**Kick-off: automatic glass cutting line**

Medium-sized glass processors still carry large float sheets to the cutting table with a crane and two men. They want a line that takes a sheet off the rack, lays it flat, scores it, and passes it on to a table where workers snap it. We will build this as a double-sided loader, a scoring table, a breakout table and an operator's console, 60 lines a year.

**Glass.** Float glass to EN 572 (2,500 kg/m³), sheets up to 3,660 x 2,440 mm, 3 to 19 mm thick. Racks stand on both sides of the loader. They lean back 6 degrees and hold packs up to 500 mm deep.

**Scoring.** Straight and shaped cuts over the whole sheet, within 0.5 mm. At least 80 m/min along and across. The scoring load must be adjustable up to 250 N.

**Flow.** The next sheet is scored while the last one is being snapped. The breakout table must take a whole sheet, and workers must be able to shift it by hand. Working height 850 to 1,000 mm.

**Site.** With the line at rest, everything including the console fits on 13 x 6.5 m of floor. The complete line weighs no more than 7.5 t. Supply is 380 V three-phase, with about 20 kW of motors installed, and air at 6 bar. The hall has glass dust and cutting oil about. The customer provides a fence and light curtain round the loader.

**Safety.** If a stop is pressed or the power fails, a raised sheet must stay where it is.

**Our means.** We have welding, sheet-metal, machining, painting and assembly shops. Regular suppliers cover castings, forgings, mouldings, profiles, woodwork, gears, drives, pneumatics and electronics.

The designer's answer:

**What a sheet weighs, and where**

The heaviest sheet sets most of the loads: 3.66 x 2.44 x 0.019 m x 2,500 kg/m³ = 424 kg, or 4.16 kN. Spread over its own area that is only 466 Pa, a pressure that a blower can give; whether its air flow floats the sheet is still to be tested.

Snapping and scoring must overlap, so they need separate tables. If the sheet moved under a fixed cutter, the scoring table would grow by a sheet's length and the line by 3.66 m, to over 15 m. So the sheet lies still and a bridge travels over it. Loader, 3,000 x 4,000 mm scoring deck and 2,680 x 3,770 mm breakout deck stand in a row, all at 930 mm, with the console beside them.

**Getting glass off two racks**

I could tilt the whole roller bed up to the rack. Its 13 shafts and 78 wheels alone add about 140 kg to what swings, and nothing can roll while it stands up. Instead, arms rise between the shafts. Each side has a bank of four, 914 mm apart. The two banks are offset by one shaft pitch, 304.8 mm, so they fold past each other.

Each arm carries three 200 mm suction cups. Twelve cups at 0.7 bar below atmosphere pull 12 x 0.0314 m² x 70 kPa = 26 kN. With the glass upright only friction holds it. At an assumed coefficient of 0.5 that gives 13 kN against 4.16. Below 0.16 the sheet slips. Oily glass may fall below that, so the cups' grip on it has to be measured before release. Each cup has a valve that closes if the cup leaks or is uncovered. The tilt beam doubles as a 43 l vacuum reserve.

At rest the cups lie 25 mm below the wheel tops. Parallelogram links of 240 mm push them out by 139 mm to meet the glass. One keyed shaft turns a pair of links on each of the four arms, so the cup bars stay in step. The sheet asks most when it stands upright with the links square to the arms: 4.16 kN x 0.24 m = 1.0 kN m, and the bars add about 0.2. The 0.75 kW geared motor gives about 1.3 kN m at mid-stroke, and more toward both ends, where its crank nears dead centre. Motor and shaft bearing share one 12.7 mm cheek beside the crank, so the rod's force closes within it.

With the arms down, the sheet alone loads the tilt with 4.16 kN x 1.29 m = 5.4 kN m. On the lever I have room for, that is 14 kN. An air cylinder would need a bore of over 170 mm before lifting the arms themselves, and air is springy. I choose a crank with a 372 mm throw and a push rod. With the arms down, the rod's line passes 27 mm from the crank's axis, so those 14 kN ask only 0.38 kN m. The crank is near dead centre at the upright end too, so the glass starts and stops gently. In mid-swing I estimate 3.7 kN m, still to be tested. The 2.2 kW motor and 4:1 chain give about 6 kN m. At the 3.7 kN m needed, the chain pulls 19 kN on the sprocket's 194 mm radius; it breaks at 160.

The banks turn in spherical plain bearings, one clamped and one floating, so the welded frames need no line boring.

The loader runs on floor rails, 965 mm each way, to follow the shrinking pack. Sprung feelers slow it and then stop it at the glass. A raised sheet hangs about 1 m outside the wheels: 4.1 kN m, plus roughly 2.5 from the arms. The chassis, at an estimated 1,950 kg, holds it down with 19.6 kN m.

**Lying flat, yet driven**

Thin glass must lie flat on the felt to be scored, but a 424 kg sheet has to be driven in. Four toothed belts lie 3 mm below the felt. Six 63 mm air cylinders lift their sliders by 5 mm, so the belts stand 2 mm proud. The cylinders give 11.2 kN. At a friction of 0.3 the sheet drags 1.25 kN, and the belt motor pulls 1.8.

A cast mineral bed 150 mm thick would weigh about 4.3 t, more than half the allowance. I weld the frames from box tube, which also leads the air to holes in the deck. The deck is routed 22 mm MDF under 3 mm felt, edged in maple.

**Keeping the bridge square**

The guide rails stand 2.95 m apart, and the two blocks on each side only 168 mm. Driven from one side with 1.2 kN, the bridge would put about 5 kN sideways on each of the four blocks to stay square. So each side has its own 1 kW braked servo, 5:1 gearbox, rack and 50 mm pinion. At 3,000 rpm that is 94 m/min. The two motors push 1.2 kN against an estimated 186 kg, and reach full speed in about 0.2 m.

The beam is an aluminium box of 120 x 140 mm, about 46 kg; in steel it would be 133. A scoring load of 290 N bends it by about 0.16 mm, which the air-loaded head follows.

Welding leaves the frame too crooked for rails. Rail and rack therefore sit on milled steel seats, three a side to suit our mill, set against a taut wire on picked shims. A runaway bridge carries about 230 J, and its drives, still pushing with up to 3.4 kN, add 85 over the absorbers' 25 mm. Two hydraulic absorbers meet it at either end, each good for 220 J.

A free castor would lag in tight curves, so a 100 W servo steers the wheel. A 25 mm cylinder at 6 bar presses with 290 N. The wheel rises to 966.5 mm, 17.5 above the thickest sheet, and its 35 mm stroke reaches below the top of 3 mm glass. A sensor finds the sheet's edges, so the sheet need not be squared up.

**Snapping**

Three maple-topped bars, one lengthwise and two across, rise 25 mm under the score. Each has two 80 mm cylinders, 6 kN together; the sheet and the long bar ask about 4.9. Fork joints let one cylinder lead when the glass lies off centre.

**Making, wiring and fitting**

At 60 lines a year I use sawn tube, laser-cut plate and folded sheet, mostly S235, welded and painted. Cranks, their shafts and the pins welded to them are S355; most other pins and the travel wheels are turned from C45. Drives, guides, cups, valves and nearly all controls are bought.

Loader and console each have a mains connection, a lockable switch and a 40 A breaker. Drag chains feed the loader, bridge and carriage. Four plugged trunks join the console to a terminal box on the scoring table.

The scoring table is built first, then the bridge: end plates onto their blocks, the dressed beam between them with shims. The breakout table follows, then the rails, loader and console. For service the hood lifts off over its cables, the end covers have hatches, and one set screw frees the wheel holder.

**Check against the brief**

- Sheet size: met on the loader and scoring table. The tool covers 3,800 x 2,580 mm.
- Sheet weight: by the sums above the drives have the force for it, the lift with little to spare; the lift, the welded arms and the crank bearings are to be tested under the full load.
- Whole sheet on the breakout table: met. On a deck of 3,570 mm the longest sheet would overhang by 90, so the deck is 3,770 mm long, which leaves 110 to spare.
- Shifting by hand: to be tested. The pressure needed is low, but the air flow is unproven.
- Racks: met. The arms tilt 96 degrees. Beyond the rail ends over 600 mm of travel remains for a 500 mm pack.
- Speed: met, 94 m/min on both axes. Scoring load: met, a proportional regulator adjusts it up to 290 N.
- Accuracy of 0.5 mm: to be tested; it rests on how well the seats are shimmed.
- Shaped cuts: two servo axes and the steered wheel allow them; how closely they follow a curve is to be tested along with the accuracy.
- Scoring during snapping: missed for now. The two tables allow it, but not yet safely. At full travel the bridge's ends run about 315 mm past the near edge of the breakout table, beside the workers, and still need a guard. That guard must also run along both sides of the scoring table, where people can step into the bridge's way at 94 m/min. How it passes the console and the glass's way out has to be worked out.
- Glass dust and oil: to be tested. The cabinets have filtered vents and the arms' tilt bearings are sealed, but the bridge's racks lie open.
- Height: met, 930 mm. Floor: met, 11.86 x 5.64 m. Mass: met by estimate, 6.5 t.
- Power: the motors add up to 20.2 kW, on target. Supply: met, they run on 380 V, the servos on 220 V from a transformer. Air at 6 bar: met.
- Holding after a stop: missed for now. Eight brakes fall and the arm valves keep their position. How long the vacuum lasts is to be tested. Once it fades the sheet falls, so a battery-fed pump with an alarm must keep up the reserve after a pressed stop as well as a power failure; that test gives its size.

Some weak spots stay open. Four of the twelve chains between conveyor shafts, and the loader's drive chains, run uncovered and rely on the customer's fence and light curtain. These must stop the loader's drives when someone enters; how they connect to its safety relay has yet to be agreed. The belt motor's chain under the scoring table lies outside that fence and still needs a guard. It runs round the end beam, 8 mm from the table beam, so how a guard parts there and leaves room for the gearmotor has to be worked out. The travel wheels slip at about 2 kN, before the motor stalls, so the count from its encoder must be reset at the zero switch. The tilt has switches at its ends but no encoder. A full sheet centred on the loader clears the stack light by only 24 mm, so either the light must move or the racks must stand a little toward the scoring table, which the customer has still to be asked.

**Open points**

The model that follows doesn't have these yet, and both hold up its release:

- the guards for the bridge and the belt motor's chain
- the battery-fed vacuum pump

design.py (build123d, millimetres) builds the pieces and their assembly, and ends with product, the parts list, where each made piece names the folder of its shop programs. Part 1 of 8:

FILE: design.py
"""Automatic glass cutting line: double-sided loader, scoring table, breakout table and console."""

import functools
import math
from collections import defaultdict
from contextlib import contextmanager

from build123d import *


def polar(radius, degrees, centre=(0, 0)):
    return centre[0] + radius * math.cos(math.radians(degrees)), centre[1] + radius * math.sin(math.radians(degrees))


def bearing_to(a, b):
    return math.degrees(math.atan2(b[1] - a[1], b[0] - a[0]))


def crank_angle(centre, throw, rod, tip):
    """Where a crank stands when its rod reaches the lever's tip."""
    reach = math.dist(centre, tip)
    return bearing_to(centre, tip) - math.degrees(math.acos((throw ** 2 + reach ** 2 - rod ** 2) / (2 * throw * reach)))


def interference(d):
    return 0.06 if d < 30 else 0.08


def spread(first, last, count):
    return [first + (last - first) * k / (count - 1) for k in range(count)]


def grid(xs, ys):
    return [(x, y) for x in xs for y in ys]


def corners(x, y):
    return grid((-x, x), (-y, y))


def around(centre, points):
    return [(centre[0] + x, centre[1] + y) for x, y in points]


# ---------------------------------------------------------------- sizes
# x runs across the line, y along the glass flow; y = 0 is the loader end of the scoring table.
DECK = 930
T2, T3, T5, T6, T10, T13, T16, T19 = 1.9, 3.04, 4.76, 6.35, 9.53, 12.7, 15.88, 19.05  # sheet and plate gauges
PLAY, BUSH_PLAY, CUT_PLAY = 0.05, 0.12, 0.3  # a slip fit; a pin in a bush that closes when pressed; a pin in a cut hole, or through welded sleeves
PORT, FINE, SENSOR_PITCH = 20, 1.5, 1  # the thread of cups and vacuum fittings; the pitch of sensor barrels, IEC 60947-5-2
CLEAR = {3: 3.4, 4: 4.5, 5: 5.5, 6: 6.6, 8: 9, 10: 11, 12: 13.5, 14: 16, 16: 17.5, 20: 22}
PITCH = {3: 0.5, 4: 0.7, 5: 0.8, 6: 1, 8: 1.25, 10: 1.5, 12: 1.75, 14: 2, 16: 2, 20: 2.5, 24: 3}
CAP_HEAD = {3: 5.5, 4: 7, 5: 8.5, 6: 10, 8: 13, 10: 16, 12: 18, 16: 24}
HEXAGON = {10: (16, 6.4, 8.4), 12: (18, 7.5, 10.8), 14: (21, 8.8, 12.8), 16: (24, 10, 14.8), 20: (30, 12.5, 18), 24: (36, 15, 21.5)}  # across flats, bolt head, nut
BEND_K, SEAM_GAP, RELIEF, CLINCH_HOLE, STUD_HEIGHT = 0.38, 0.08, 4, 5.4, 16
STEEL, SHAFT_STEEL, LIGHT_ALLOY, BRONZE = "mild steel S235", "steel C45", "aluminium 6061-T6", "phosphor bronze"
STRONG_STEEL = "structural steel S355"
ORANGE, GREY, BLACK, ZINC, SILVER = "#f4501e paint", "#434854 paint", "#151517 paint", "zinc steel", "aluminium"
UP, DOWN, XP, XM, YP, YM = (0, 0, 1), (0, 0, -1), (1, 0, 0), (-1, 0, 0), (0, 1, 0), (0, -1, 0)
BOTH = (-1, 1)

# Loader. Its own frame has its origin on the floor under its middle; the far bank is the near one turned about z.
LOADER_Y, RAIL_Y, RAIL_LENGTH, RAIL_TOP = -2020, 1060, 4340, 175
RAIL_HEAD, RAIL_WEB, RAIL_FOOT = (31.75, 25.4), (12.7, 50.8), (76.2, 9.525)
RAIL_BOTTOM = RAIL_TOP - RAIL_HEAD[1] - RAIL_WEB[1] - RAIL_FOOT[1]
RAIL_FEET_X, SOLE, FOOT_PLATE, STUD_Y, ANCHOR_Y, RAIL_STOP = spread(-2025, 2025, 7), (60, 160), (65, 260), 60, 108, (90, 135)
CHASSIS_BEAM, CROSS_MEMBER, MIDDLE_BEAM = (101.6, 127, 9.525), (101.6, 177.8, 6.35), (76.2, 76.2, 6.35)
CHASSIS_X, CHASSIS_Z, CHASSIS_Y = 862, 365, (-1750, 1960)  # the long beams' middles, underside and ends
CHASSIS_SIDE, CHASSIS_TOP, BED_Z = CHASSIS_X + CHASSIS_BEAM[0] / 2, CHASSIS_Z + CHASSIS_BEAM[1], CHASSIS_Z - CROSS_MEMBER[1]
BAY_Y, BAY_END, BED_Y, MIDDLE_X, MIDDLE_Z = 1560, 160, (-700, 260), -120, 500  # cross members and middle beam
HOUSING_WIDTH, HOUSING_END, HOUSING_NOSE, BUFFER = 114.3, 1175, 1345, (36, 30, 208)  # buffer: d, length, height
HOUSING_INSIDE, TRAVEL = HOUSING_WIDTH / 2 - T16, RAIL_LENGTH / 2 - HOUSING_END - BUFFER[1]
WHEEL_X, WHEEL_D, WHEEL_FLANGE, WHEEL_TREAD, WHEEL_HUB = 1025, 160, (184, 8), 36, (64, 14)
AXLE_D, AXLE_Z, AXLE_KEY, AXLE_END, COUPLING_Y, TRAVEL_CHAIN_Y = 38.1, RAIL_TOP + WHEEL_D / 2, (9.525, 50), 110, -200, -20
FLANGE_UNIT, FLANGE_BOLTS = (130, 15), corners(51, 51)  # UCF208
WORM_HEIGHT, WORM_FEET, WORM_OUT, WORM_SHAFT, WORM_KEY = 103, grid((-55, 55), (-70, 70)), 108, 28, 8  # size 075
FEED_SHIM, CONVEYOR_SHIMS, BELT_SHIMS = (144, 168, 2.66), 4, 1  # under the feet of the two gearmotors with upright chains
TRAVEL_MOTOR_X, TRAVEL_SPROCKET, SHAFT_HANGER_Y = -656, 86, 72
PUMP_AT, PUMP_FEET, TANK_AT, TANK_FEET, VALVES_AT, VALVE_FEET = (480, -450), corners(130, 125), (-550, -450), corners(130, 130), (600, 60), grid((-85, 85), (0,))
DRAG_CHAIN, CHAIN_SCREWS, FLOOR_CHAIN, SWITCH_HOLE, ZERO_X, ZERO_FLAG_Z = (60, 30), 20, (-320, -330), 28, 450, 152
ZERO_SWITCH_Z, MAINS_PLUG_X, MAINS_PLUG_D, MAINS_LEAD = ZERO_FLAG_Z + 32, 1330, 90, 18  # the lead has five cores of 6 mm2

# Conveyor
SHAFT_PITCH, SHAFT_D, SHAFT_LENGTH, ROLLER_D, ROLLERS_X = 304.8, 25.4, 2390, 110, spread(-1175, 1175, 6)
SHAFT_Z, LAST_PITCH = DECK - ROLLER_D / 2, 203.2  # the last shaft's rails pass the scoring table at 26
SHAFTS_Y = [SHAFT_PITCH * (k - 5.5) for k in range(12)] + [SHAFT_PITCH * 5.5 + LAST_PITCH]
PILLOW_HEIGHT, PILLOW_BOLTS, PILLOW_FOOT = 33.3, 50, 14  # BLP205
BEARER_RAIL, POST, RAIL_END = (50.8, 101.6, 7.938), (50.8, 76.2, 4.763), 66
PILLOW_Z = SHAFT_Z - PILLOW_HEIGHT
POST_TOP, ROW_X = PILLOW_Z - BEARER_RAIL[1], CHASSIS_SIDE - BEARER_RAIL[0] / 2
ROWS = {-ROW_X: (0, 3, 6, 9), MIDDLE_X: (5, 8), ROW_X: (1, 4, 7, 10)}  # gaps that a rail bridges, where no arm rises
GUARD, GUARD_ARCH, GUARD_BOLTS = (404, 40, 795, 922), 50, (80, 818)  # the chain covers' length, width, underside, top
SPROCKET_D, CHAIN_WIDTH, CHAIN_DEPTH, CONVEYOR_DRIVE = 61, 14, 10, (5, MIDDLE_X + 50)  # 08B, 17 teeth; the driven shaft and its chain's x
CONVEYOR_MOTOR_Z = BED_Z + T10 + CONVEYOR_SHIMS * FEED_SHIM[2] + WORM_HEIGHT
HUB_PIN, SPROCKET_PIN, RING_SCREW = (8, 45), 14, 18  # a pin through hub and shaft; its place, and the bearing's set screw's, toward the middle
CHAIN_OFF, SHEET_SENSOR = (BEARER_RAIL[0] + GUARD[1]) / 2, (SHAFTS_Y[-1] - 45, 790)  # the sensor's y and z
CHAINS_X = [(-ROW_X - CHAIN_OFF, ROW_X + CHAIN_OFF, MIDDLE_X - CHAIN_OFF)[k % 3] for k in range(12)]  # each beside a bearing that the arm in its gap doesn't reach

# Arm banks, as (x, z) of the near one
PIVOT, TILT, TILT_BEAM, BEAM_FRONT, BEAM_Z = (-1290, 430), 96, (152.4, 127, 7.938), -1330, 560
BEAM_BACK, BEAM_TOP = BEAM_FRONT + TILT_BEAM[0], BEAM_Z + TILT_BEAM[1]
ARMS_Y, ARM_WIDTH, ARM_TOP, ARM_TIP, ARM_TIP_Z = [SHAFT_PITCH * k for k in (-4, -1, 2, 5)], 88.9, 735, 38, 650
ARM_INSIDE, ARM_TIE = ARM_WIDTH - 2 * T6, (-620, 110)
EAR = [(BEAM_FRONT + 6, BEAM_TOP), (-1245, 795), (-1150, 795)]
BEAM_Y = ARMS_Y[0] - ARM_WIDTH / 2, ARMS_Y[-1] + ARM_WIDTH / 2
PIVOT_PIN, PIVOT_BEARING, PIVOT_SLEEVE, LUG_SLEEVE, PIVOT_FLOAT = 40, (62, 22, 53, 28), (69.85, 127), (82.55, 26), 9  # GE40: outer ring's d and width, inner ring's
LUG_Y, PIVOT_GRIP = PIVOT_SLEEVE[1] / 2 + PIVOT_FLOAT + PIVOT_BEARING[3] / 2, PIVOT_SLEEVE[1] + 2 * PIVOT_FLOAT + PIVOT_BEARING[3]
ROCKER, LINK_BASE, LINK, LINK_ANGLE, LIFT = (-1100, 690), 1100, 240, 25, 65
TIP_PIVOT, BAR_PIVOT = (ROCKER[0] + LINK_BASE, ROCKER[1]), polar(LINK, LINK_ANGLE, ROCKER)
ROCKER_D, ROCKER_BUSH, ROCKER_SLEEVE, ROCKER_KEY, LINK_HUB, HUB_SCREW = 38.1, (46, 30, 3), 63.5, 9.525, (63.5, 40), 11  # bush: outside, length, flange; a hub's set screw, from its end
LINK_PIN, LINK_BUSH, LINK_SLEEVE, SLEEVE_LENGTH, CLIP = 18, (24, 19, 3), 38.1, 101.6, (12, 1.35)
LINK_Y = SLEEVE_LENGTH / 2 + LINK_BUSH[2] + CUT_PLAY
CUP_BAR, BAR_X, CUPS_X, CUP_D, CUP_TOP = (76.2, 63.5, 3.175), (-1040, 700), (-930, -160, 610), 200, 905
BANK_EARTH, LOOM_AT, LOOM_HOLE, BANK_BOX, BANK_BOX_SCREWS = (BEAM_FRONT + TILT_BEAM[0] / 2, 195, BEAM_Z), (-1205, 705), 20, (-1150, 590), grid((0,), (-38, 38))
FEELER_ARMS, FEELER_X, FEELER_TIP, FEELER_STROKE, SENSOR_TAB = (2, 3), -790, CUP_TOP + 20, 35, (40, 24)  # tab: length
ARM_VALVE, FLOW_VALVE = 95, 28  # their lengths
PORT_BOSS, FITTING, HOSE_X, HOSE_Y, HOSE_Z = (38.1, 25, 6), 28, CUPS_X[-1], 165, 600  # boss: d, length, how far it stands out
BOSS_FACE = CUP_BAR[1] / 2 + PORT_BOSS[2]
TILT_Y, TILT_LEVER, TILT_CRANK, TILT_ROD = 3 * SHAFT_PITCH, (-830, 620), 372, 658
CRANKSHAFT, CRANK_KEY, CRANK_CHAIN_Y, CRANK_PIN = (63.5, 940, 1610), (15.875, 160), 1185, 30  # d and ends
TRIPLEX, PINION_HUB, SPROCKET_HUB = (80, 100), (69, 60), (120, 130)  # 16B-3: width over teeth and over pins; hubs: d, and end from the chain's middle
CRANK_KEY_Y = CRANK_CHAIN_Y + (SPROCKET_HUB[1] - TRIPLEX[0] / 2) / 2
PLUMMER, PLUMMER_BOLTS, PLUMMER_SLOT, SLOT_WASHER = (76.2, 265, 27), 101.5, (30, 25), 6  # UCP213: height, length, foot; its slots take M20
BEARING_STOP = 50.8, 38.1, 95  # along the thrust, high, wide
CRANK_AT = -590, CHASSIS_Z + T19 + PLUMMER[0]
CRANK_ANGLE = crank_angle(CRANK_AT, TILT_CRANK, TILT_ROD, TILT_LEVER)
CRANK_TIP = polar(TILT_CRANK, CRANK_ANGLE, CRANK_AT)
ROD_END, ROD_D = (22, 70, 88, 40), 44.45  # width, eye, centre to shoulder, thread
PIN_THREAD = 25  # in a pin's end, for the screw that holds its washer
TILT_MOTOR, TILT_MOTOR_HEIGHT, TILT_FEET, TILT_SPROCKETS = (-249, 1345), 180, corners(75, 118), (94, 376)  # 16B, 12 and 48 teeth
TILT_BED, TILT_FOOT, TAKE_UP = 260, (200, 22), 26  # the bed's length; the foot's length and height; the chain's take-up
TILT_SWITCH, SWITCH_GAP = (-441, 340), 2.5  # it looks at the side of the crank, whose lower edge covers it when the arms are down
TILT_SWITCH_Y, JACK_Z = CRANKSHAFT[1] - SWITCH_GAP - 29, BED_Z + T16 + TILT_FOOT[1] / 2
CRANK_OFFSET = CRANKSHAFT[1] - TILT_Y - ROD_END[0] / 2
LEVER_GRIP = ROD_END[0] + 1 + 2 * T16
TILT_OUTPUT = TILT_MOTOR[0], BED_Z + T16 + TILT_MOTOR_HEIGHT
LIFT_AT, LIFT_CRANK, LIFT_ROD, LIFT_LEVER, LIFT_LEVER_ANGLE = (-1040, 490), 80, 207, 150, -35
LIFT_TIP = polar(LIFT_LEVER, LIFT_LEVER_ANGLE, ROCKER)
LIFT_ANGLE = crank_angle(LIFT_AT, LIFT_CRANK, LIFT_ROD, LIFT_TIP)
LIFT_PIN_AT = polar(LIFT_CRANK, LIFT_ANGLE, LIFT_AT)
LIFT_FACE_Y, LIFT_WIDTH, LIFT_SHAFT, LIFT_KEY, LIFT_BOLTS = 110, 140, 41.275, (9.525, 100), corners(46, 46)  # worm gearbox with hollow shaft
CHEEK_Y, BRACKET_Y = LIFT_FACE_Y - LIFT_WIDTH, LIFT_FACE_Y + T2 + T10  # the gearbox is held on both faces
LIFT_CRANK_Y, QUILL, WELD_RECESS = CHEEK_Y - T13 - 4, (60, 62), 5  # quill: d, and its end from the gearbox's middle
LIFT_PIN, LIFT_PIN_ROOT, LIFT_EYE, ROD_BUSH, LIFT_PIN_GRIP = 22, 28, 52, (25, T19, 1.5), T19 + 2
LIFT_MIDDLE, LIFT_HUB, LIFT_MOTOR_OFF = LIFT_FACE_Y - LIFT_WIDTH / 2, (63.5, 130), 36
LIFT_SHAFT_Y, CHEEK_SLEEVE_Y = (LIFT_CRANK_Y - T16 + WELD_RECESS, LIFT_MIDDLE + QUILL[1] - 0.2), LIFT_CRANK_Y + LINK_Y

# Loader cabinet, from the middle of its back at floor level
CABINET_FRONT, CABINET_WING, CABINET_Z = (853, -244), (1055, -135, 300), (205, 762)  # (x, y), (x, y, underside), (bottom, top)
DOORWAY_Z, CABINET_WALL, CABINET_PLATE, CABINET_EARTH = 484, -T2 - T6, (-930, 930, 275, 650), (330, 330)
PLUG_WELD = 70, 14  # slots in it, behind the long beams' upper and lower walls
LATCH_AT, CAM, CAM_Z, CAM_SQUARE, DOOR_EARTH = (360, 350), (22, 16, 56), -20, 8, (90, 70)
DOOR, DOOR_Z, DOOR_RIM, DOOR_GAP, HINGE_OFF, HINGES_Z = (831, 517), 228, 15, 2, 8, (80, 437)
DOOR_TAB, DOOR_TAB_IN = (40, 12), 80  # it stands DOOR_GAP over the shut door, so far from the hinge
VENT, VENT_AT, VENT_SCREWS = (220, 208), (0, 162), corners(92, 86)
BUTTONS_Z, BUTTONS_X, MAIN_SWITCH_X, HANDLE_AT, PANEL_HOLE = 440, (-175, -15, 150), 0, (-360, 248), 22.3
STACK_LIGHT, STACK_LENS, SERVICE_SOCKET = (-765, -130), (52, 46), (-CABINET_WING[0], -70, 680)
CABINET_GLANDS, GROMMET_HOLE = grid((-45, 5, 55), (530, 595)), 32.3
# The controls on its back wall: x, z, width, height, depth
LOADER_CONTROLS = {"breaker": (680, 560, 72, 90, 75), "supply": (570, 560, 60, 125, 115), "plc": (370, 560, 220, 90, 80), "safety": (170, 560, 45, 100, 115),
                   "starters": (-330, 560, 320, 90, 100), "terminals": (0, 330, 520, 60, 50), "inverter": (-730, 520, 105, 190, 150), "branches": (560, 380, 234, 90, 75)}

# Both decks
FELT, BOARD, EDGING, BEARER, PLUG = 3, 22, 30, (50.8, 50.8, 6.35), 3
BOARD_Z = DECK - FELT - BOARD
BEARER_Z, AIR_HOLE, DUCT_HOLE, MAIN_HOLE, SPIGOT = BOARD_Z - BEARER[1], 4, 20, 44, (50.8, 3.175, 40)  # the frames' tubes are the air ducts
LEG_Z, LOW_TIE, BLOWER_X, BLOWER_FEET, BLOWER_OUTLET = 111, (101.6, 76.2, 6.35), -450, corners(120, 110), (32, -190, 335)

# Scoring table
TABLE, SIDE_BEAM, SIDE_X, SIDE_Y = (3000, 4000), (101.6, 152.4, 9.525), 1460, (-45, 4045)  # SIDE_X: the beams' outer faces
SIDE_Z, SIDE_INNER = BEARER_Z - SIDE_BEAM[1], SIDE_X - SIDE_BEAM[0]
LEG, LEG_X, LEGS_Y, TABLE_BEAM, END_BEAM, LEG_TIE = (152.4, 152.4, 9.525), 925, (1005, 2415, 3825), (152.4, 101.6, 9.525), (50.8, 101.6, 6.35), (101.6, 101.6, 6.35)
RISER, PULLEY_D, PULLEY_PIN, BELT = (31.75, 44.45), 130, 24, (30, 4.5)  # the pulley at the root of its teeth, the belt over its teeth
BELT_SUNK, BELT_LIFT = 3, 5  # the belts lie under the felt for scoring, and are lifted above it to carry
SLIDER_TOP = DECK - BELT_SUNK - BELT[1]
PULLEY_Z, BELT_MOTOR_Z = SLIDER_TOP - PULLEY_D / 2, LEG_Z + LOW_TIE[1] + T13 + BELT_SHIMS * FEED_SHIM[2] + WORM_HEIGHT
RISER_TOP = PULLEY_Z - PILLOW_HEIGHT
TABLE_BEAM_TOP, MAIN_Z = RISER_TOP - RISER[1], SIDE_Z + 48
LEG_TOP = TABLE_BEAM_TOP - TABLE_BEAM[1]
BEARER_PITCH, PANEL_SCREW_ROWS = 308, (1, 6)
BEARERS_Y = [TABLE[1] / 2 + k * BEARER_PITCH for k in range(-6, 7)]
BELTS_X, BELT_GAP, PULLEYS_Y = (-960, -320, 320, 960), 36, (50, TABLE[1] - 50)
BELT_BEARINGS_X, BELT_SHAFT_LENGTH, BELT_CHAIN_X = (-1040, -390, 440, 1040), 2200, 500
PANEL_LENGTH, MIDDLE_PANEL = TABLE[1] / 2 - EDGING, BELTS_X[2] - BELTS_X[1] - BELT_GAP
EDGE_PANEL = TABLE[0] / 2 - EDGING - BELTS_X[3] - BELT_GAP / 2
PANELS_X = {**{x: MIDDLE_PANEL for x in (-640, 0, 640)}, **{s * (TABLE[0] / 2 - EDGING - EDGE_PANEL / 2): EDGE_PANEL for s in BOTH}}
AIR_OFF, SCREW_INSET, EDGING_ROWS, LEAD_IN, NIP_GAP = 130, 45, (-6, -3, 0, 3, 6), (20, 3), 5  # the glass climbs onto a deck by its edging's bevel
SLIDER, SLIDER_ROWS, YOKE, RUNNER, RUNNERS_X = (31.75, 12.7), [s * y for s in BOTH for y in (375, 1000, 1610)], (38.1, 50.8, 3.175), (38.1, 50.8, 6.35), (-640, 640)
RUNNER_Z, BELT_CYLINDER_OFF, BELT_CYLINDER_Z, BELT_CYLINDER_SCREWS = BEARER_Z - 14 - RUNNER[1], 55, TABLE_BEAM_TOP - 15 - T13, corners(30, 30)
YOKE_Z, BELT_CYLINDERS_Y = RUNNER_Z + RUNNER[1], [y + s * (TABLE_BEAM[0] / 2 + BELT_CYLINDER_OFF) for y, s in zip(LEGS_Y, (-1, 1, -1))]
RUNNER_Y = TABLE[1] / 2 + min(SLIDER_ROWS) - 25, BELT_CYLINDERS_Y[-1] + 25
SEAT, SEAT_BAR, SEAT_Z, GUIDE_Z, RACK_PITCH_Z = (12.7, 133.35), 15.875, 779, 822, 765
SEAT_PITCH, SEAT_GAP, SEAT_SHIM, SEAT_BORE = 1440, 1, (30, 120), (10, 15, 8.5)  # three lengths a side, each as long as the mill takes
SEAT_X, SEAT_MIDDLE = SIDE_X + T3 + SEAT[0], SIDE_Y[0] + 1.5 * SEAT_PITCH
SEAT_STATIONS = [SEAT_MIDDLE + s * y for s in BOTH for y in (220, 660, 780, 1150, 1520, 1880)]
GUIDE_LENGTH, GUIDE, RACK_LENGTH, RACK, SCREW_PITCH = 4120, (23, 22), 3930, 24, 240  # every fourth screw of the rails is drawn
GUIDE_SCREWS, RACK_SCREWS = ([(k + 0.5) * SCREW_PITCH for k in range(-half, half)] for half in (9, 8))  # from the seats' middle
SEAT_LAND = RACK_PITCH_Z + RACK - 2, GUIDE_Z - GUIDE[0] / 2  # the rail stands on it and the rack is pushed up to it
ABSORBER, ABSORBER_Z, ABSORBER_BLOCK, ABSORBER_IN, ABSORBER_SCREWS = (25, 140, 25), 738, (50.8, 31.75, 44), 75, corners(12, 19)  # thread, length, stroke; its block, and that one's middle from the tip
SEAT_SCREWS = grid(SEAT_STATIONS, (ABSORBER_Z, sum(SEAT_LAND) / 2))
HANGERS_Y, HANGER_Z, SKIRT_X, SKIRT_SPACER = (310, 1550, 3000), 450, SIDE_INNER + BEARER[0], (25.4, 28)
SKIRT = [(250, 590), (250, 440), (405, 255), (510, 140), (2437, 160), (2550, 440), (3240, 440), (3240, 655), (2050, 655), (1850, 590)]
SKIRT_PANEL, SKIRT_STUDS, SKIRT_SCREWS_Z = [(205, 608), (187, 461), (302, 310), (2095, 310), (2301, 608)], grid((480, 1250, 2020), (370, 550)), (480, 560)
TROUGH_CHAIN, TERMINAL_BOX, BOX_SCREWS, PEDAL_AT = 52, (120, 400, 160), (-215, 215), (-775, 1165)
OUTRIGGER, TROUGH, TROUGH_X, TROUGH_Y, TROUGH_Z = (50.8, 38.1, 3.175), (101.6, 50.8, 4.763), 1548, (2130, 4130), LEG_Z + 38.1  # for the bridge's drag chain

# Breakout table
BREAK_WIDTH, BREAK_START, BAR_GAP, BREAK_PANELS, BREAK_STROKE = 2680, 4020, 40, (990, 1320, 1320), 25
BREAK_PANEL_WIDTH = BREAK_WIDTH / 2 - EDGING - BAR_GAP / 2
BREAK_PANELS_Y = [BREAK_START + EDGING + sum(BREAK_PANELS[:k]) + k * BAR_GAP + length / 2 for k, length in enumerate(BREAK_PANELS)]
BREAK_END = BREAK_PANELS_Y[2] + BREAK_PANELS[2] / 2 + EDGING
CROSS_BARS_Y = [y + (length + BAR_GAP) / 2 for y, length in zip(BREAK_PANELS_Y[:2], BREAK_PANELS)]
BREAK_TUBE, BREAK_X, BREAK_LEGS_Y, BREAK_BEAM_Y, BEARER_INSET = (101.6, 101.6, 9.525), LEG_X - 25.4, (4680, 6540, 7550), (4100, 7720), 90
BREAK_BEAM_Z = BEARER_Z - BREAK_TUBE[1]
BREAK_LEG_TOP, BREAK_AIR_X = BREAK_BEAM_Z - BREAK_TUBE[1], (-450, -150, 150, 450)
LIFTER, LONG_LIFTER, BREAKER_WIDTH, LIFTER_POST, CYLINDER_X, CYLINDER_SCREWS = (38.1, 50.8), (38.1, 63.5), 36, 25.4, BREAK_X - 110, corners(36, 36)
CLEVIS, CLEVIS_EYE, CLEVIS_THREAD = (12, 24, 48, 62), 34, 15  # DIN 71751 A 12 x 24: pin and slot, side, end to pin, length; its eye's reach below the lifter
CLEVIS_Z = T13 + BREAK_TUBE[1] - CLEVIS_EYE  # its pin, over the cylinder's face
LONG_CYLINDERS_Y, CROSS_BAR_SCREWS, BREAK_MAIN_Y = (BREAK_LEGS_Y[0] - 110, BREAK_LEGS_Y[2] - 110), spread(-1200, 1200, 4), 6750
AIR_TANK_Y, AIR_TANK_SCREWS, AIR_VALVES_Y, BREAK_PEDALS = 5900, (-190, 190), 5420, grid((1500,), (5550, 5700, 5850))  # a pedal for each bar
STATION, STATION_AT, STATION_SCREWS = (106, 68, 53), (1265, BREAK_PANELS_Y[0], BEARER_Z - 55), grid((-60, 60), (0,))  # one on either side, under the deck's edge

# Bridge, from the middle of its end plates
BRIDGE_Y, TOOL_Y, CUT_LENGTH, CUT_WIDTH = 2550, 2245, 3800, 2580
END_X, BLOCKS_Y, BLOCK_SCREWS = SEAT_X + 40, (-178, -10), corners(17.5, 17.5)
PINION_D, PINION_Y, PINION_OUT, SERVO_PILOT, SERVO_SHAFT, SERVO_SCREWS = 50, -94, 43.8, 60, 20, corners(46, 46)
PINION_Z, END_SWITCHES, BEAM_BUSH = RACK_PITCH_Z - PINION_D / 2, grid((-168, -5), (RACK_PITCH_Z + 11,)), (10, 1185)  # the switches sense the rack's two ends
MESH_PLAY, STRIKER, STRIKERS_Y = 1, (32, 36), (-170, -10)  # round the servo's pilot, to set the mesh; the strikers' size and outer faces
ABSORBERS_Y = [BRIDGE_Y - TOOL_Y + y + travel for y, travel in zip(STRIKERS_Y, (0, CUT_LENGTH))]  # their tips: their stroke lies beyond the working range
BEAM, BEAM_WALL, BEAM_BOSS, BEAM_AT, BEAM_SCREWS = (120, 140), 10, 24, (-140, 1070), corners(45, 55)
BEAM_FACE, CROSS_RAILS, CROSS_RAIL_LENGTH, CROSS_SCREWS = BEAM_AT[0] - BEAM[0] / 2, (-40, 40), 2840, [-1380, *spread(-1320, 1320, 12), 1380]
CROSS_RACK_X, CROSS_RACK_SCREWS, CROSS_RACK_Y = (-1270, 1420), spread(-1245, 1395, 12), BEAM_AT[0] - 3
TRAY_X, TRAY_SCREWS, TRAY_SCREW_DROP = (-240, 1490), spread(-150, 1400, 4), 28
TRAY_CHAIN = 70
DROPPER_X, DROPPER_Y, DROPPER_Z, DROPPER_SCREWS = END_X + T16 + T5, 130, 555, grid((115, 145), (700,))
COVER_FRONT, COVER_FACE, COVER_DEPTH, COVER_Z, COVER_TUCK = (130, 230), 150, 200, (680, 860, 1092, 1125), 32  # z: foot, knee, shoulder, top
CROWN, CROWN_TOP, CROWN_LIFT, COVER_SCREWS_Z = ((95, 204), (70, 164)), 1240, 0.65, (900, 1080)  # depth and half width, at its foot and top
HATCH, HATCH_Z, HATCH_SCREWS, GRIP_Z, GRIP_SCREWS = (230, 270), 860, corners(100, 120), 1180, grid((-60, 60), (0,))

# Carriage and head, from the tool's axis
CARRIAGE_X, RAIL_FACE = -1090, BRIDGE_Y + BEAM_FACE - TOOL_Y
PLATE_BACK = RAIL_FACE - 30
PLATE_FRONT, PLATE_HALF, PLATE_Z = PLATE_BACK - T13, 100, 1000
SHELF_TOP = BEAM_AT[1] + BEAM[1] / 2 + RACK / 2 + PINION_OUT
SHELF_Z, SHELF_Y, SHELF_SCREWS = SHELF_TOP - T13, (-45, 245), grid((-85, -40, 40, 85), (PLATE_BACK - T13 / 2,))
CROSS_BLOCKS, CROSS_BLOCK_SCREWS = grid((-60, 60), [BEAM_AT[1] + z for z in CROSS_RAILS]), corners(18, 16)
CROSS_PINION, CROSS_STRIKER, CROSS_STRIKER_SCREWS = (75, BRIDGE_Y + CROSS_RACK_Y + PINION_D / 2 - TOOL_Y), (52, 31.75), grid((-16, 16), (0,))
END_STOP, END_STOP_NOSE, END_STOP_SCREWS = (50, 30, 28), 25, grid((-14, 14), (0,))
BUFFER_X = (CUT_WIDTH + CROSS_STRIKER[0] + END_STOP[0]) / 2 + END_STOP_NOSE
HOOD_HALF, HOOD_LOW, HOOD_ROLL, HOOD_SCREWS_Y, HOOD_CABLES = 135, 1180, 200, (20, 200), (1338, -105)
HOOD = [(-95, HOOD_LOW), (-95, 1258), (85, 1385), (SHELF_Y[1] + T2 + 1, 1385), (SHELF_Y[1] + T2 + 1, SHELF_TOP + 2)]
FANG = [(68, HOOD_LOW), (68, 1040), (50, 1040), (-10, HOOD_LOW)]
STROKE, WHEEL_Z, WHEEL_TRAIL, SCORING_WHEEL = 35, 966.5, 0.5, (4.1, 1.08, 1.4)  # the wheel's lowest point when raised; diameter, width, bore
SLIDE_BACK, SLIDE_Z, SLIDE_HALF = PLATE_FRONT - 16, (1020, 1165), 24
SLIDE_FRONT, MINI_RAIL_Z, MINI_SCREWS, MINI_BLOCK_Z, MINI_BLOCK_SCREWS = SLIDE_BACK - T13, (1060, 1180), (1080, 1120, 1160), 1135, corners(12.5, 12.5)
HEAD_Z, HEAD_BACK_SCREWS, HEAD_TOP_SCREWS, BALL_BEARING = (SLIDE_Z[0], 1090), grid((-18, 18), (1032, 1062)), corners(18, 18), (12, 28, 8)  # 6001
SWIVEL_MOTOR_X, SWIVEL_SCREWS, SWIVEL_PULLEYS, SWIVEL_BELT_Z = 62, [polar(23, 45), polar(23, 225)], (31.3, 15.65), 1113
SPINDLE_Z, SPINDLE_BORE, BEARING_Z, HOLDER_STEM = (996, 1126), 5.7, HEAD_Z[0] + 3, (6, 18)
RAM_AT, RAM_SCREWS, RAM_LENGTH, HOUSING_BAR = (0, SLIDE_BACK - T13 / 2), corners(14, 14), 70, (47.625, 57.15)
HOUSING_AXIS = 0, HOUSING_BAR[1] / 2 - SLIDE_FRONT
REGULATOR_AT, OILER_AT, UNIT_SCREWS, CROSS_SWITCH = (-85, 104), (-85, 185), grid((-36, 36), (0,)), (-10, 120)
DOG, DOG_SCREWS = (25.4, 50), (-14, 14)  # they mark both ends of the carriage's travel
DOGS_X, DOG_Y = [CROSS_SWITCH[0] + s * (CUT_WIDTH / 2 + 10) for s in BOTH], TOOL_Y + CROSS_SWITCH[1] - BRIDGE_Y
PCB, PCB_AT, PCB_SCREWS, PCB_SPACER, HEAD_CABLES = (80, 56, 1.6), (-80, 12), corners(35, 23), 10, (0, -18)
SENSOR_X, SENSOR_SCREWS_Z = -91, (1048, 1088)
CARRIER_X, CARRIER_Z, CARRIER_SCREWS = (-70, -10), 1352, grid((-55, -25), (232,))

# Console, from the floor under its middle
CONSOLE_AT, CONSOLE_TURN, CONSOLE_Z, CONSOLE_KNEE = (-2640, 2490), 7.5, (205, 755), 415  # it stands over 100 clear of the bridge
CONSOLE_FRONT, CONSOLE_END, CONSOLE_FOOT = (410, 305), (800, 180), 655  # half widths and depths
CONSOLE_FOOT_Y = CONSOLE_FRONT[1] + (CONSOLE_END[1] - CONSOLE_FRONT[1]) * (CONSOLE_FOOT - CONSOLE_FRONT[0]) / (CONSOLE_END[0] - CONSOLE_FRONT[0])
PLINTH_Z, CONSOLE_FEET, CONSOLE_DOOR, CONSOLE_DOOR_Z, CONSOLE_HANDLE = 105, corners(625, 190), (680, 530), 215, (268, 275)
CONSOLE_WALL, CONSOLE_PLATE, CONSOLE_EARTH = CONSOLE_FRONT[1] - T2 - T6, (-385, 385, 215, 745), (-320, 345)
CONSOLE_VENTS_X, CONSOLE_VENTS_Z = 600, {-1: 480, 1: 620}  # fan and outlet in its back
SOCKET, SOCKET_HOLE, SOCKET_SCREWS = (113, 43), (82, 35), corners(51.5, 16)  # size 16B, EN 175301-801
TRUNK_PLUGS = grid(spread(-50, 136, 4), (-280,))  # in its back, from the outlet above them
CONSOLE_CABLES, CONSOLE_SWITCH = (0, 30), (0, 200)  # the main switch stands above the fan
PEDESTAL, PEDESTAL_Y, DESK_Z, DESK_RIM = (170, 232), (-190, 220), 945, 70  # half width at its foot and top
WING, WING_Y = [(450, 140), (570, 70)], -40
DESK_HOLES = [(x, y) for x in (340, 430) for y in (-70, 70)]
KEYBOARD, KEYBOARD_Y, KEYBOARD_SCREWS = (440, 150, 18), -105, corners(210, 65)
PANEL_BOX, PANEL_LEAN, PANEL_Y, TOUCH_PANEL, TOUCH_AT, TOUCH_SCREWS = (250, 235, 70), 15, 20, (190, 125), (0, 92), corners(88, 55)
COLUMN_AT, COLUMN_TOP, MONITOR, MONITOR_Z, VESA = (190, 170), 1410, (610, 340, 22), 1350, corners(50, 50)  # VESA 100
COLUMN = 50.8, 50.8, 3.175
DESK_CABLES, WING_CABLES = [(0, KEYBOARD_Y), (0, PANEL_Y + 70), COLUMN_AT], grid((-55, 55), (-47,))
MONITOR_X, MONITOR_Y = 0, COLUMN_AT[1] - COLUMN[0] / 2 - T6
CONSOLE_CONTROLS = {"pc": (-230, 640, 260, 130, 190), "servo": (-20, 645, 75, 160, 180), "swivel": (275, 645, 45, 160, 150),
                    "breaker": (-320, 440, 72, 90, 75), "supply": (-220, 440, 60, 125, 115), "safety": (-130, 440, 45, 100, 115),
                    "inverter": (20, 425, 105, 190, 150), "blowers": (170, 440, 110, 90, 100), "transformer": (300, 440, 90, 125, 120),
                    "terminals": (-122, 265, 520, 60, 50), "branches": (262, 280, 234, 90, 75)}


# ---------------------------------------------------------------- sketches and features
PIECES, WORK = {}, {}  # each piece's entry in the product; its stock and its machined features
_open = []


def piece(entry, name=None):
    """Enters a piece under its function's name, and keeps the features that the function gives it."""
    def enter(function):
        @functools.cache
        @functools.wraps(function)
        def build(*size):
            _open.append(work := defaultdict(list))
            part = function(*size)
            _open.pop()
            part.label = name.format(*size) if name else function.__name__[5:].replace("_", " ").capitalize()
            WORK[part.label] = work
            listed = {key: value.format(*size) if isinstance(value, str) else value for key, value in entry.items()}
            if "material" in entry and "bought" not in entry:
                listed["folder"] = function.__name__[5:]
            elif work["threads"]:
                listed["threads"] = work["threads"]
            PIECES[part.label] = listed
            return part
        return build
    return enter


def made(material, finish, **more):
    return piece({"material": material, "finish": finish, **more})


def bought(sold_as, finish, grams, **more):
    return piece({"bought": sold_as, "finish": finish, "grams": grams, **more})


def at(x=0, y=0, z=0, up=UP, along=None):
    """A place whose own z points "up"; on an upright face its own y points to the ceiling."""
    along = along or {XP: YP, XM: YM, YP: XM}.get(up, XP)
    return Location(Plane((x, y, z), along, up))


def mirrored(half):
    """A whole outline from its right half."""
    return half + [(-x, *rest) for x, *rest in reversed(half) if x]


def outline(points):
    """A face through (x, y) corners; a third number rounds that corner."""
    runs = []
    for before, (x, y, *radius), after in zip(points[-1:] + points[:-1], points, points[1:] + points[:1]):
        here = Vector(x, y)
        if not radius or not radius[0]:
            runs.append([here])
            continue
        a, b = (Vector(*before[:2]) - here).normalized(), (Vector(*after[:2]) - here).normalized()
        half, r = math.radians(a.get_angle(b)) / 2, radius[0]
        runs.append([here + a * (r / math.tan(half)), here + (a + b).normalized() * (r / math.sin(half) - r), here + b * (r / math.tan(half))])
    edges = []
    for run, following in zip(runs, runs[1:] + runs[:1]):
        if len(run) == 3:
            edges.append(Edge.make_three_point_arc(*run))
        if (following[0] - run[-1]).length > 1e-6:
            edges.append(Edge.make_line(run[-1], following[0]))
    return Face(Wire(edges))


def span(x0, x1, y0, y1, r=0):
    return outline([(x0, y0, r), (x1, y0, r), (x1, y1, r), (x0, y1, r)])


def rect(w, h, x=0, y=0, r=0):
    return span(x - w / 2, x + w / 2, y - h / 2, y + h / 2, r)


def disc(d, x=0, y=0):
    return Face(Wire([Edge.make_circle(d / 2, Plane((x, y, 0)))]))


def discs(d, points):
    return [disc(d, *point[:2]) for point in points]


def hexagon(flats):
    return outline([polar(flats / math.sqrt(3), 60 * k) for k in range(6)])


def lever(d0, d1, length):
    """Two rounds, at the origin and at x = length, with their tangents."""
    turn = math.degrees(math.acos((d0 - d1) / 2 / length))
    a, b, c, d = polar(d0 / 2, turn), polar(d0 / 2, -turn), polar(d1 / 2, -turn, (length, 0)), polar(d1 / 2, turn, (length, 0))
    return Face(Wire([Edge.make_three_point_arc(a, (-d0 / 2, 0), b), Edge.make_line(b, c), Edge.make_three_point_arc(c, (length + d1 / 2, 0), d), Edge.make_line(d, a)]))


def pad(faces, to, start=0, on=Location(), mode=Mode.ADD):
    faces = faces if isinstance(faces, list) else [faces]
    extrude([on * Pos(0, 0, start) * face for face in faces], to - start, dir=Plane(on).z_dir, mode=mode)


def pocket(faces, to, start=0, on=Location()):
    pad(faces, to, start, on, Mode.SUBTRACT)


def plate(face, thickness, *cutouts):
    """A blank cut from sheet or plate, lying on z = 0."""
    pad(face, thickness)
    if cutouts:
        pocket(list(cutouts), thickness)
    _open[-1]["plate"] = thickness


def stock(kind, size, length):
    """A sawn length about z, centred on the origin: round (d), tube (d, wall), rect (w, h), box (w, h, wall) or angle (w, h, wall)."""
    section = dict(zip(("d", "wall") if kind in ("round", "tube") else ("w", "h", "wall"), size), type=kind)
    if kind == "box":
        w, h, wall = size
        section["r"] = 1.5 * wall
        pad(rect(w, h, r=1.5 * wall), length / 2, -length / 2)
        pocket(rect(w - 2 * wall, h - 2 * wall, r=0.5 * wall), length / 2, -length / 2)
    elif kind == "tube":
        pad(disc(size[0]), length / 2, -length / 2)
        pocket(disc(size[0] - 2 * size[1]), length / 2, -length / 2)
    elif kind == "angle":
        w, h, wall = size
        pad(outline([(0, 0), (w, 0), (w, wall), (wall, wall), (wall, h), (0, h)]), length / 2, -length / 2)
    else:
        pad(disc(*size) if kind == "round" else rect(*size), length / 2, -length / 2)
    _open[-1]["stock"] = section, length


def bevelled(shape, length):
    """A planed strip of wood."""
    pad(outline(shape), length / 2, -length / 2)
    _open[-1]["stock"] = {"type": "polygon", "outline": shape}, length


def tube_cap(size):
    """It stands back from the tube's faces, to leave room for its weld."""
    w, h, wall = size
    plate(rect(w - wall, h - wall, r=wall), T3)


def extrusion(shape, hollow, length):
    pad(outline(shape), length / 2, -length / 2)
    pocket(outline(hollow), length / 2, -length / 2)
    _open[-1]["stock"] = {"type": "polygon", "outline": shape, "holes": [hollow]}, length


def bored(centre, seat, depth, through, length):
    """A seat for bearings from the top, down to a shoulder."""
    top = length / 2
    rows = [(0, -top), (through / 2, -top), (through / 2, top - depth), (seat / 2, top - depth), (seat / 2, top - 0.4), (seat / 2 + 0.4, top), (0, top)]
    revolve(at(*centre, up=YM) * outline(rows), Axis((*centre, 0), UP), mode=Mode.SUBTRACT)
    _open[-1]["bored"] = centre, seat, depth, through


def turned(outside, bore=0, lead_in=0.5, on=Location()):
    """A body of revolution from (d, z) rows that rise in z, with a plain bore."""
    z0, z1 = outside[0][1], outside[-1][1]
    inside = [(bore + 2 * lead_in, z1), (bore, z1 - lead_in), (bore, z0 + lead_in), (bore + 2 * lead_in, z0)] if bore and lead_in else [(bore, z1), (bore, z0)]
    rows = list(dict.fromkeys(outside + inside))
    revolve(on * at(up=YM) * outline([(d / 2, z) for d, z in rows]), Axis(on.position, Plane(on).z_dir))
    _open[-1]["turned"] = outside, bore, lead_in


def drill(d, points, way, depth, **finish):
    """Holes from their mouths along "way"; a blind hole ends in the drill's point."""
    for point in points:
        _open[-1]["holes"].append({"at": tuple(point), "along": way, "d": d, "depth": depth, **finish})
    rows = [(0, 0), (d / 2, 0), (d / 2, depth), (0, depth)]
    if "blind" in finish:
        core, end = (d - finish.get("tap", 0)) / 2, depth + 2.5 * finish.get("tap", 0)
        rows = list(dict.fromkeys(rows[:3] + [(core, depth), (core, end), (0, end + 0.6 * core)]))
    if sink := finish.get("sink"):
        rows[1:2] = [(sink / 2, 0), (d / 2, (sink - d) / 2)]
    tool = Solid.revolve(at(up=YM) * outline(rows), 360, Axis.Z)
    add([Location(Plane(tuple(point), z_dir=way)) * tool for point in points], mode=Mode.SUBTRACT)


def tap(d, points, way, depth, pitch=None, **finish):
    pitch = pitch or PITCH[d]
    drill(d, points, way, depth, tap=pitch, **finish)
    for point in points:
        _open[-1]["threads"].append({"male": False, "d": d, "pitch": pitch, "from": list(point), "to": [p + w * depth for p, w in zip(point, way)]})


def ream(d, points, way, depth):
    drill(d, points, way, depth, ream=True)


def thread(d, z0, z1, pitch=None):
    """An outside thread along z."""
    _open[-1]["threads"].append({"male": True, "d": d, "pitch": pitch or PITCH[d], "from": [0, 0, z0], "to": [0, 0, z1]})


def keyseat(shaft, key, length, z):
    """A round-ended seat on the +y side of a shaft, for a square key."""
    pocket(rect(key, length, y=-z, r=key / 2), shaft / 2, shaft / 2 - key / 2, at(up=YP, along=XP))
    _open[-1]["keyseats"].append((shaft, key, length, z))


def keyway(shaft, key, z0, z1):
    pocket(span(-key / 2, key / 2, 0, shaft / 2 + key / 2 + 0.2), z1, z0)
    _open[-1]["keyway"] = key, shaft / 2 + key / 2 + 0.2, z0, z1


def on_z(points, z):
    return [(x, y, z) for x, y in points]


def normal_of(points):
    return sum((a.cross(b) for a, b in zip(points, points[1:] + points[:1])), Vector()).normalized()


def sides_of(points):
    return list(zip(points, points[1:] + points[:1]))


def shared(side, other):
    """Whether two straight sides lie along each other."""
    (a, b), way = side, (side[1] - side[0]).normalized()
    runs = sorted((p - a).dot(way) for p in other)
    return all((p - a).cross(way).length < 0.02 for p in other) and min(runs[1], (b - a).length) - max(runs[0], 0) > 1


def folded(shell, names, thickness, inside, rolled=None):
    """Sheet bent to the named facets of a shell's outer face, each hinged to an earlier one; other shared sides are open corner seams.
    The inner radius is one thickness, or what "rolled" gives for a facet's root."""
    facets, radii = {name: [Vector(p) for p in points] for name, points in shell.items()}, defaultdict(lambda: thickness, rolled or {})
    for name, points in facets.items():
        if normal_of(points).dot(points[0] - Vector(inside)) < 0:
            points.reverse()
    meets = lambda name, other: [k for k, side in enumerate(sides_of(facets[name])) if any(shared(side, s) for s in sides_of(facets[other]))]
    parent = {name: next(other for other in names[:k] if meets(name, other)) for k, name in enumerate(names) if k}
    flats = {}
    for name in names:
        points, normal, lines = facets[name], normal_of(facets[name]), []
        for k, (a, b) in enumerate(sides_of(points)):
            way, back = (b - a).normalized(), 0
            for other in (other for other in facets if other != name and k in meets(name, other)):
                fold = normal.get_signed_angle(normal_of(facets[other]), way)
                slope = math.tan(math.radians(abs(fold)) / 2)
                hinged = other == parent.get(name) or name == parent.get(other)
                radius = radii[name if other == parent.get(name) else other]
                back = max(back, (radius + thickness * (fold > 0)) * slope if hinged else thickness * slope * (fold > 0) + SEAM_GAP)
            lines.append((a + normal.cross(way) * back, way))
        flats[name] = [q + v * ((p - q).cross(u).dot(normal) / v.cross(u).dot(normal)) for (p, u), (q, v) in zip(lines[-1:] + lines[:-1], lines)]
        extrude(Face(Wire.make_polygon(flats[name])), thickness, dir=-normal)
    bends = []
    for name, other in parent.items():
        (a, b), child = sides_of(flats[other])[meets(other, name)[0]], sides_of(flats[name])[meets(name, other)[0]]
        way, normal = (b - a).normalized(), normal_of(facets[other])
        fold, runs = normal.get_signed_angle(normal_of(facets[name]), way), sorted((p - a).dot(way) for p in child)
        a, b = a + way * max(runs[0], 0), a + way * min(runs[1], (b - a).length)
        centre = a - normal * (radii[name] + thickness) if fold > 0 else a + normal * radii[name]
        revolve(Face(Wire.make_polygon([a, b, b - normal * thickness, a - normal * thickness])), Axis(centre, way if fold > 0 else -way), abs(fold))
        bends.append({"facet": name, "on": other, "from": a, "to": b, "centre": centre, "angle": fold, "radius": radii[name]})
    _open[-1]["folded"] = {"flats": flats, "bends": bends, "thickness": thickness}


def tray(x0, x1, y0, y1, depth):
    """A face on z = 0 with a rim below it on all four sides."""
    top = [(x0, y0, 0), (x1, y0, 0), (x1, y1, 0), (x0, y1, 0)]
    return {"face": top, **{name: [a, b, (*b[:2], -depth), (*a[:2], -depth)] for name, (a, b) in zip(("low", "right", "high", "left"), sides_of(top))}}


def strip(profile, z0, z1):
    """The facets of a sheet of even width, bent to an (x, y) profile."""
    return {k: [(*a, z0), (*b, z0), (*b, z1), (*a, z1)] for k, (a, b) in enumerate(zip(profile, profile[1:]))}


# ---------------------------------------------------------------- standard parts
def shank(d, length, top=0):
    tip = min(0.12 * d, 0.6)
    turned([(d - 2 * tip, -length), (d, tip - length), (d, top)])


@piece({"bought": "ISO4762 M{}x{}"}, "Cap screw M{}x{}")
def make_cap_screw(d, length):
    with BuildPart() as part:
        shank(d, length)
        pad(disc(CAP_HEAD[d]), d)
        pocket(hexagon(round(0.8 * d)), d, 0.45 * d)
    return part.part


@piece({"bought": "ISO7380 M{}x{}"}, "Button screw M{}x{}")
def make_button_screw(d, length):
    head = {4: 7.6, 5: 9.5, 6: 10.5, 8: 14}[d]
    with BuildPart() as part:
        shank(d, length)
        turned([(head, 0), (head, 0.08 * d), (0.85 * head, 0.28 * d), (0.8 * d, 0.55 * d)])
        pocket(hexagon(round(0.62 * d)), 0.55 * d, 0.2 * d)
    return part.part


@piece({"bought": "ISO10642 M{}x{}"}, "Countersunk screw M{}x{}")
def make_countersunk_screw(d, length):
    with BuildPart() as part:
        shank(d, length, -0.62 * d)
        turned([(d, -0.62 * d), (2.24 * d, 0)])
        pocket(hexagon(round(0.62 * d)), 0, -0.38 * d)
    return part.part


@piece({"bought": "ISO4017 M{}x{}"}, "Hex bolt M{}x{}")
def make_hex_bolt(d, length):
    with BuildPart() as part:
        shank(d, length)
        pad(hexagon(HEXAGON[d][0]), HEXAGON[d][1])
    return part.part


@piece({"bought": "ISO4026 M{}x{}"}, "Set screw M{}x{}")
def make_set_screw(d, length):
    with BuildPart() as part:
        shank(d, length)
        pocket(hexagon(d / 2), 0, -0.39 * length)
    return part.part


@piece({"bought": "ROD M{}x{}"}, "Stud M{}x{}")
def make_stud(d, length):
    with BuildPart() as part:
        shank(d, length)
    return part.part


@piece({"bought": "ISO4035 M{}"}, "Thin nut M{}")
def make_thin_nut(d):
    with BuildPart() as part:
        plate(hexagon(HEXAGON[d][0]), d / 2, disc(d))
    return part.part

@piece({"bought": "ISO4032 M{}"}, "Nut M{}")
def make_nut(d):
    with BuildPart() as part:
        plate(hexagon(HEXAGON[d][0]), HEXAGON[d][2], disc(d))
    return part.part


@piece({"bought": "ISO7089 M16"})
def make_washer():
    with BuildPart() as part:
        plate(disc(30), 3, disc(17))
    return part.part


@bought("heavy washer DIN 6340 for M20, 21 x 50 x 6", ZINC, 75, material=SHAFT_STEEL)
def make_slot_washer():
    with BuildPart() as part:
        plate(disc(50), SLOT_WASHER, disc(21))
    return part.part


@bought("grease nipple DIN 71412 A, M6", ZINC, 3)
def make_grease_nipple():
    with BuildPart() as part:
        shank(6, 5.5)
        thread(6, 0, -5.5)
        pad(hexagon(7), 3)
        turned([(5, 3), (4.5, 6), (6.5, 8), (4, 10)])
    return part.part


@bought("serrated flange bolt DIN 6921 M8 x 25", ZINC, 15)
def make_flange_bolt():
    with BuildPart() as part:
        shank(8, 25)
        thread(8, 0, -25)
        pad(disc(18), 1.5)
        pad(hexagon(13), 8, 1.5)
    return part.part


@piece({"bought": "ISO7040 M6"})
def make_lock_nut():
    with BuildPart() as part:
        plate(hexagon(10), 5.2, disc(6))
        turned([(9.4, 5.2), (8, 7)], 6, 0)
    return part.part


@piece({"bought": "CLINCH M4"})
def make_clinch_nut():
    with BuildPart() as part:
        turned([(CLINCH_HOLE, -0.9), (CLINCH_HOLE, 0), (7.9, 0), (7.9, 2)], 4, 0)
    return part.part


@bought("earth stud M6 x 16, weld-on, with nut and ring terminal", "brass", 9, material=STEEL)
def make_earth_stud():
    with BuildPart() as part:
        turned([(12, 0), (12, 9), (6, 9), (6, STUD_HEIGHT)])
    return part.part


@piece({"bought": "ISO2338 {}x{}"}, "Dowel {}x{}")
def make_dowel(d, length):
    with BuildPart() as part:
        turned([(0.8 * d, 0), (d, 0.1 * d), (d, length - 0.1 * d), (0.8 * d, length)])
    return part.part


@piece({"bought": "DIN6799 12"})
def make_e_clip():
    with BuildPart() as part:
        plate(disc(23), 1.3, disc(12), outline([(0, -5.4), (3, -5.4), (12, -7), (12, 7), (3, 5.4), (0, 5.4)]))
    return part.part


@piece({"bought": "square key {} x {}, ANSI B17.1", "finish": "steel", "material": SHAFT_STEEL}, "Key {}x{}")
def make_key(key, length):
    with BuildPart() as part:
        pad(rect(key, length, r=key / 2), key / 2, -key / 2, at(up=YP, along=XP))
    return part.part


@bought("inductive proximity switch M12 x 1, quasi-flush, range 6 mm, 24 V PNP, with plug", "chrome", 40)
def make_proximity_switch():
    with BuildPart() as part:
        turned([(12, -29), (12, 0), (17, 0), (17, 4), (12, 4), (12, 22), (9, 22), (9, 34)])
        thread(12, 0, -29, SENSOR_PITCH)
    return part.part


# ---------------------------------------------------------------- floor rails
@made(STEEL, BLACK)
def make_rail_foot():
    with BuildPart() as part:
        stock("rect", RAIL_FOOT, RAIL_LENGTH)
    return part.part


@made(STEEL, BLACK)
def make_rail_web():
    with BuildPart() as part:
        stock("rect", RAIL_WEB, RAIL_LENGTH)
    return part.part


@made(STEEL, BLACK)
def make_rail_head():
    with BuildPart() as part:
        stock("rect", RAIL_HEAD, RAIL_LENGTH)
    return part.part


@made(STEEL, BLACK)
def make_rail_stop():
    with BuildPart() as part:
        plate(rect(*RAIL_STOP, y=RAIL_STOP[1] / 2, r=4), T16)
    return part.part


@made(STEEL, BLACK)
def make_rail_sole():
    with BuildPart() as part:
        plate(rect(*SOLE, r=4), T10, *discs(CLEAR[16], grid((0,), (-STUD_Y, STUD_Y))))
    return part.part


@made(STEEL, BLACK)
def make_foot_plate():
    with BuildPart() as part:
        plate(rect(*FOOT_PLATE, r=4), T16, *discs(CLEAR[16], grid((0,), (-ANCHOR_Y, ANCHOR_Y))))  # for M16 floor anchors
        tap(16, [(0, s * STUD_Y, T16) for s in BOTH], DOWN, T16)
    return part.part


# ---------------------------------------------------------------- loader chassis
@made(STEEL, GREY)
def make_housing_side():
    with BuildPart() as part:
        half = [(HOUSING_END, BED_Z), (HOUSING_END, 372), (HOUSING_NOSE, 380, 8), (HOUSING_NOSE, CHASSIS_TOP, 20), (CHASSIS_SIDE + 0.5, CHASSIS_TOP), (CHASSIS_SIDE + 0.5, CHASSIS_Z)]
        plate(outline(mirrored(half)), T16, *discs(58, grid((-WHEEL_X, WHEEL_X), (AXLE_Z,))), *discs(PIVOT_SLEEVE[0] + CUT_PLAY, grid((PIVOT[0], -PIVOT[0]), PIVOT[1:])))
        tap(14, [(s * WHEEL_X + x, AXLE_Z + z, T16) for s in BOTH for x, z in FLANGE_BOLTS], DOWN, T16)
    return part.part


@made(STEEL, GREY)
def make_housing_top():
    with BuildPart() as part:
        plate(rect(2 * CHASSIS_SIDE, 2 * HOUSING_INSIDE), T10)
    return part.part


@made(STEEL, GREY)
def make_housing_end():
    with BuildPart() as part:
        plate(span(-HOUSING_INSIDE, HOUSING_INSIDE, BED_Z, 372), T10)
        tap(10, [(0, BUFFER[2], T10)], DOWN, T10)
    return part.part


@made(STEEL, GREY)
def make_housing_nose():
    with BuildPart() as part:
        cover = strip([(CHASSIS_SIDE + 2, CHASSIS_TOP), (HOUSING_NOSE - 24, CHASSIS_TOP), (HOUSING_NOSE - 2, CHASSIS_TOP - 22), (HOUSING_NOSE - 2, 385)], -HOUSING_INSIDE, HOUSING_INSIDE)
        folded(cover, [0, 1, 2], T3, (HOUSING_END, AXLE_Z, 0))
    return part.part


@bought("rubber buffer 36 x 30 with M10 stud", "black rubber", 50, material="rubber NR")
def make_buffer():
    with BuildPart() as part:
        turned([(10, -12), (10, 0), (BUFFER[0], 0), (BUFFER[0], BUFFER[1] - 3), (BUFFER[0] - 6, BUFFER[1])])
        thread(10, 0, -12)
    return part.part


@made(STEEL, GREY)
def make_long_beam():
    with BuildPart() as part:
        stock("box", CHASSIS_BEAM, CHASSIS_Y[1] - CHASSIS_Y[0])
    return part.part


@made(STEEL, GREY)
def make_long_beam_cap():
    with BuildPart() as part:
        tube_cap(CHASSIS_BEAM)
    return part.part


@made(STEEL, GREY)
def make_cross_member():
    with BuildPart() as part:
        stock("box", CROSS_MEMBER, 2 * CHASSIS_SIDE)
    return part.part


@made(STEEL, GREY)
def make_bay_member():
    with BuildPart() as part:
        stock("box", CROSS_MEMBER, CHASSIS_SIDE + BAY_END)
    return part.part


@made(STEEL, GREY)
def make_cross_member_cap():
    with BuildPart() as part:
        tube_cap(CROSS_MEMBER)
    return part.part


@made(STEEL, GREY)
def make_middle_beam():
    with BuildPart() as part:
        stock("box", MIDDLE_BEAM, CHASSIS_Y[1] - CHASSIS_Y[0] - 10)
    return part.part


@made(STEEL, GREY)
def make_stool():
    with BuildPart() as part:
        stock("box", POST, MIDDLE_Z - CHASSIS_Z)
    return part.part


@made(STEEL, GREY)
def make_side_post():
    with BuildPart() as part:
        stock("box", POST, POST_TOP - CHASSIS_TOP)
    return part.part


@made(STEEL, GREY)
def make_middle_post():
    with BuildPart() as part:
        stock("box", POST, POST_TOP - MIDDLE_Z - MIDDLE_BEAM[1])
    return part.part


@made(STEEL, GREY)
def make_single_rail():
    with BuildPart() as part:
        stock("box", BEARER_RAIL, 2 * RAIL_END)
        tap(8, [(0, BEARER_RAIL[1] / 2, s * PILLOW_BOLTS) for s in BOTH], YM, BEARER_RAIL[2])
    return part.part


@made(STEEL, GREY)
def make_double_rail():
    with BuildPart() as part:
        stock("box", BEARER_RAIL, SHAFT_PITCH + 2 * RAIL_END)
        tap(8, [(0, BEARER_RAIL[1] / 2, s * SHAFT_PITCH / 2 + t * PILLOW_BOLTS) for s in BOTH for t in BOTH], YM, BEARER_RAIL[2])
        tap(8, [(BEARER_RAIL[0] / 2, GUARD_BOLTS[1] - PILLOW_Z + BEARER_RAIL[1] / 2, s * GUARD_BOLTS[0]) for s in BOTH], XM, BEARER_RAIL[2])
    return part.part


@made(STEEL, GREY)
def make_tilt_bed():
    """The gearmotor slides in its slots, to tension the chain."""
    x, y = TILT_MOTOR
    with BuildPart() as part:
        slots = [rect(CLEAR[16] + TAKE_UP, CLEAR[16], x + u + TAKE_UP / 2 - 4, y + v, CLEAR[16] / 2) for u, v in TILT_FEET]
        plate(span(x - TILT_BED / 2, x + TILT_BED / 2, RAIL_Y + HOUSING_WIDTH / 2, BAY_Y - CROSS_MEMBER[0] / 2), T16, *slots)
    return part.part


@made(STEEL, GREY)
def make_jack_lug():
    with BuildPart() as part:
        plate(span(-30, 30, BED_Z, JACK_Z + 23, 4), T19)
        tap(16, [(0, JACK_Z, T19)], DOWN, T19)
    return part.part


@made(STEEL, GREY)
def make_shaft_hanger():
    """It carries the travel shaft's bearing beside the sprocket."""
    x, half = -WHEEL_X, FLANGE_UNIT[0] / 2 + 5
    with BuildPart() as part:
        plate(outline([(x - half, AXLE_Z - half, 10), (x + half + 25, AXLE_Z - half, 20), (CHASSIS_BEAM[0] - CHASSIS_SIDE - 8, CHASSIS_Z), (-CHASSIS_SIDE, CHASSIS_Z), (x - half, AXLE_Z + half, 10)]), T16, disc(58, x, AXLE_Z))
        tap(14, on_z(around((x, AXLE_Z), FLANGE_BOLTS), T16), DOWN, T16)
    return part.part


def worm_feet(x, y, turned_by=0):
    return [polar(math.hypot(*foot), bearing_to((0, 0), foot) + turned_by, (x, y)) for foot in WORM_FEET]
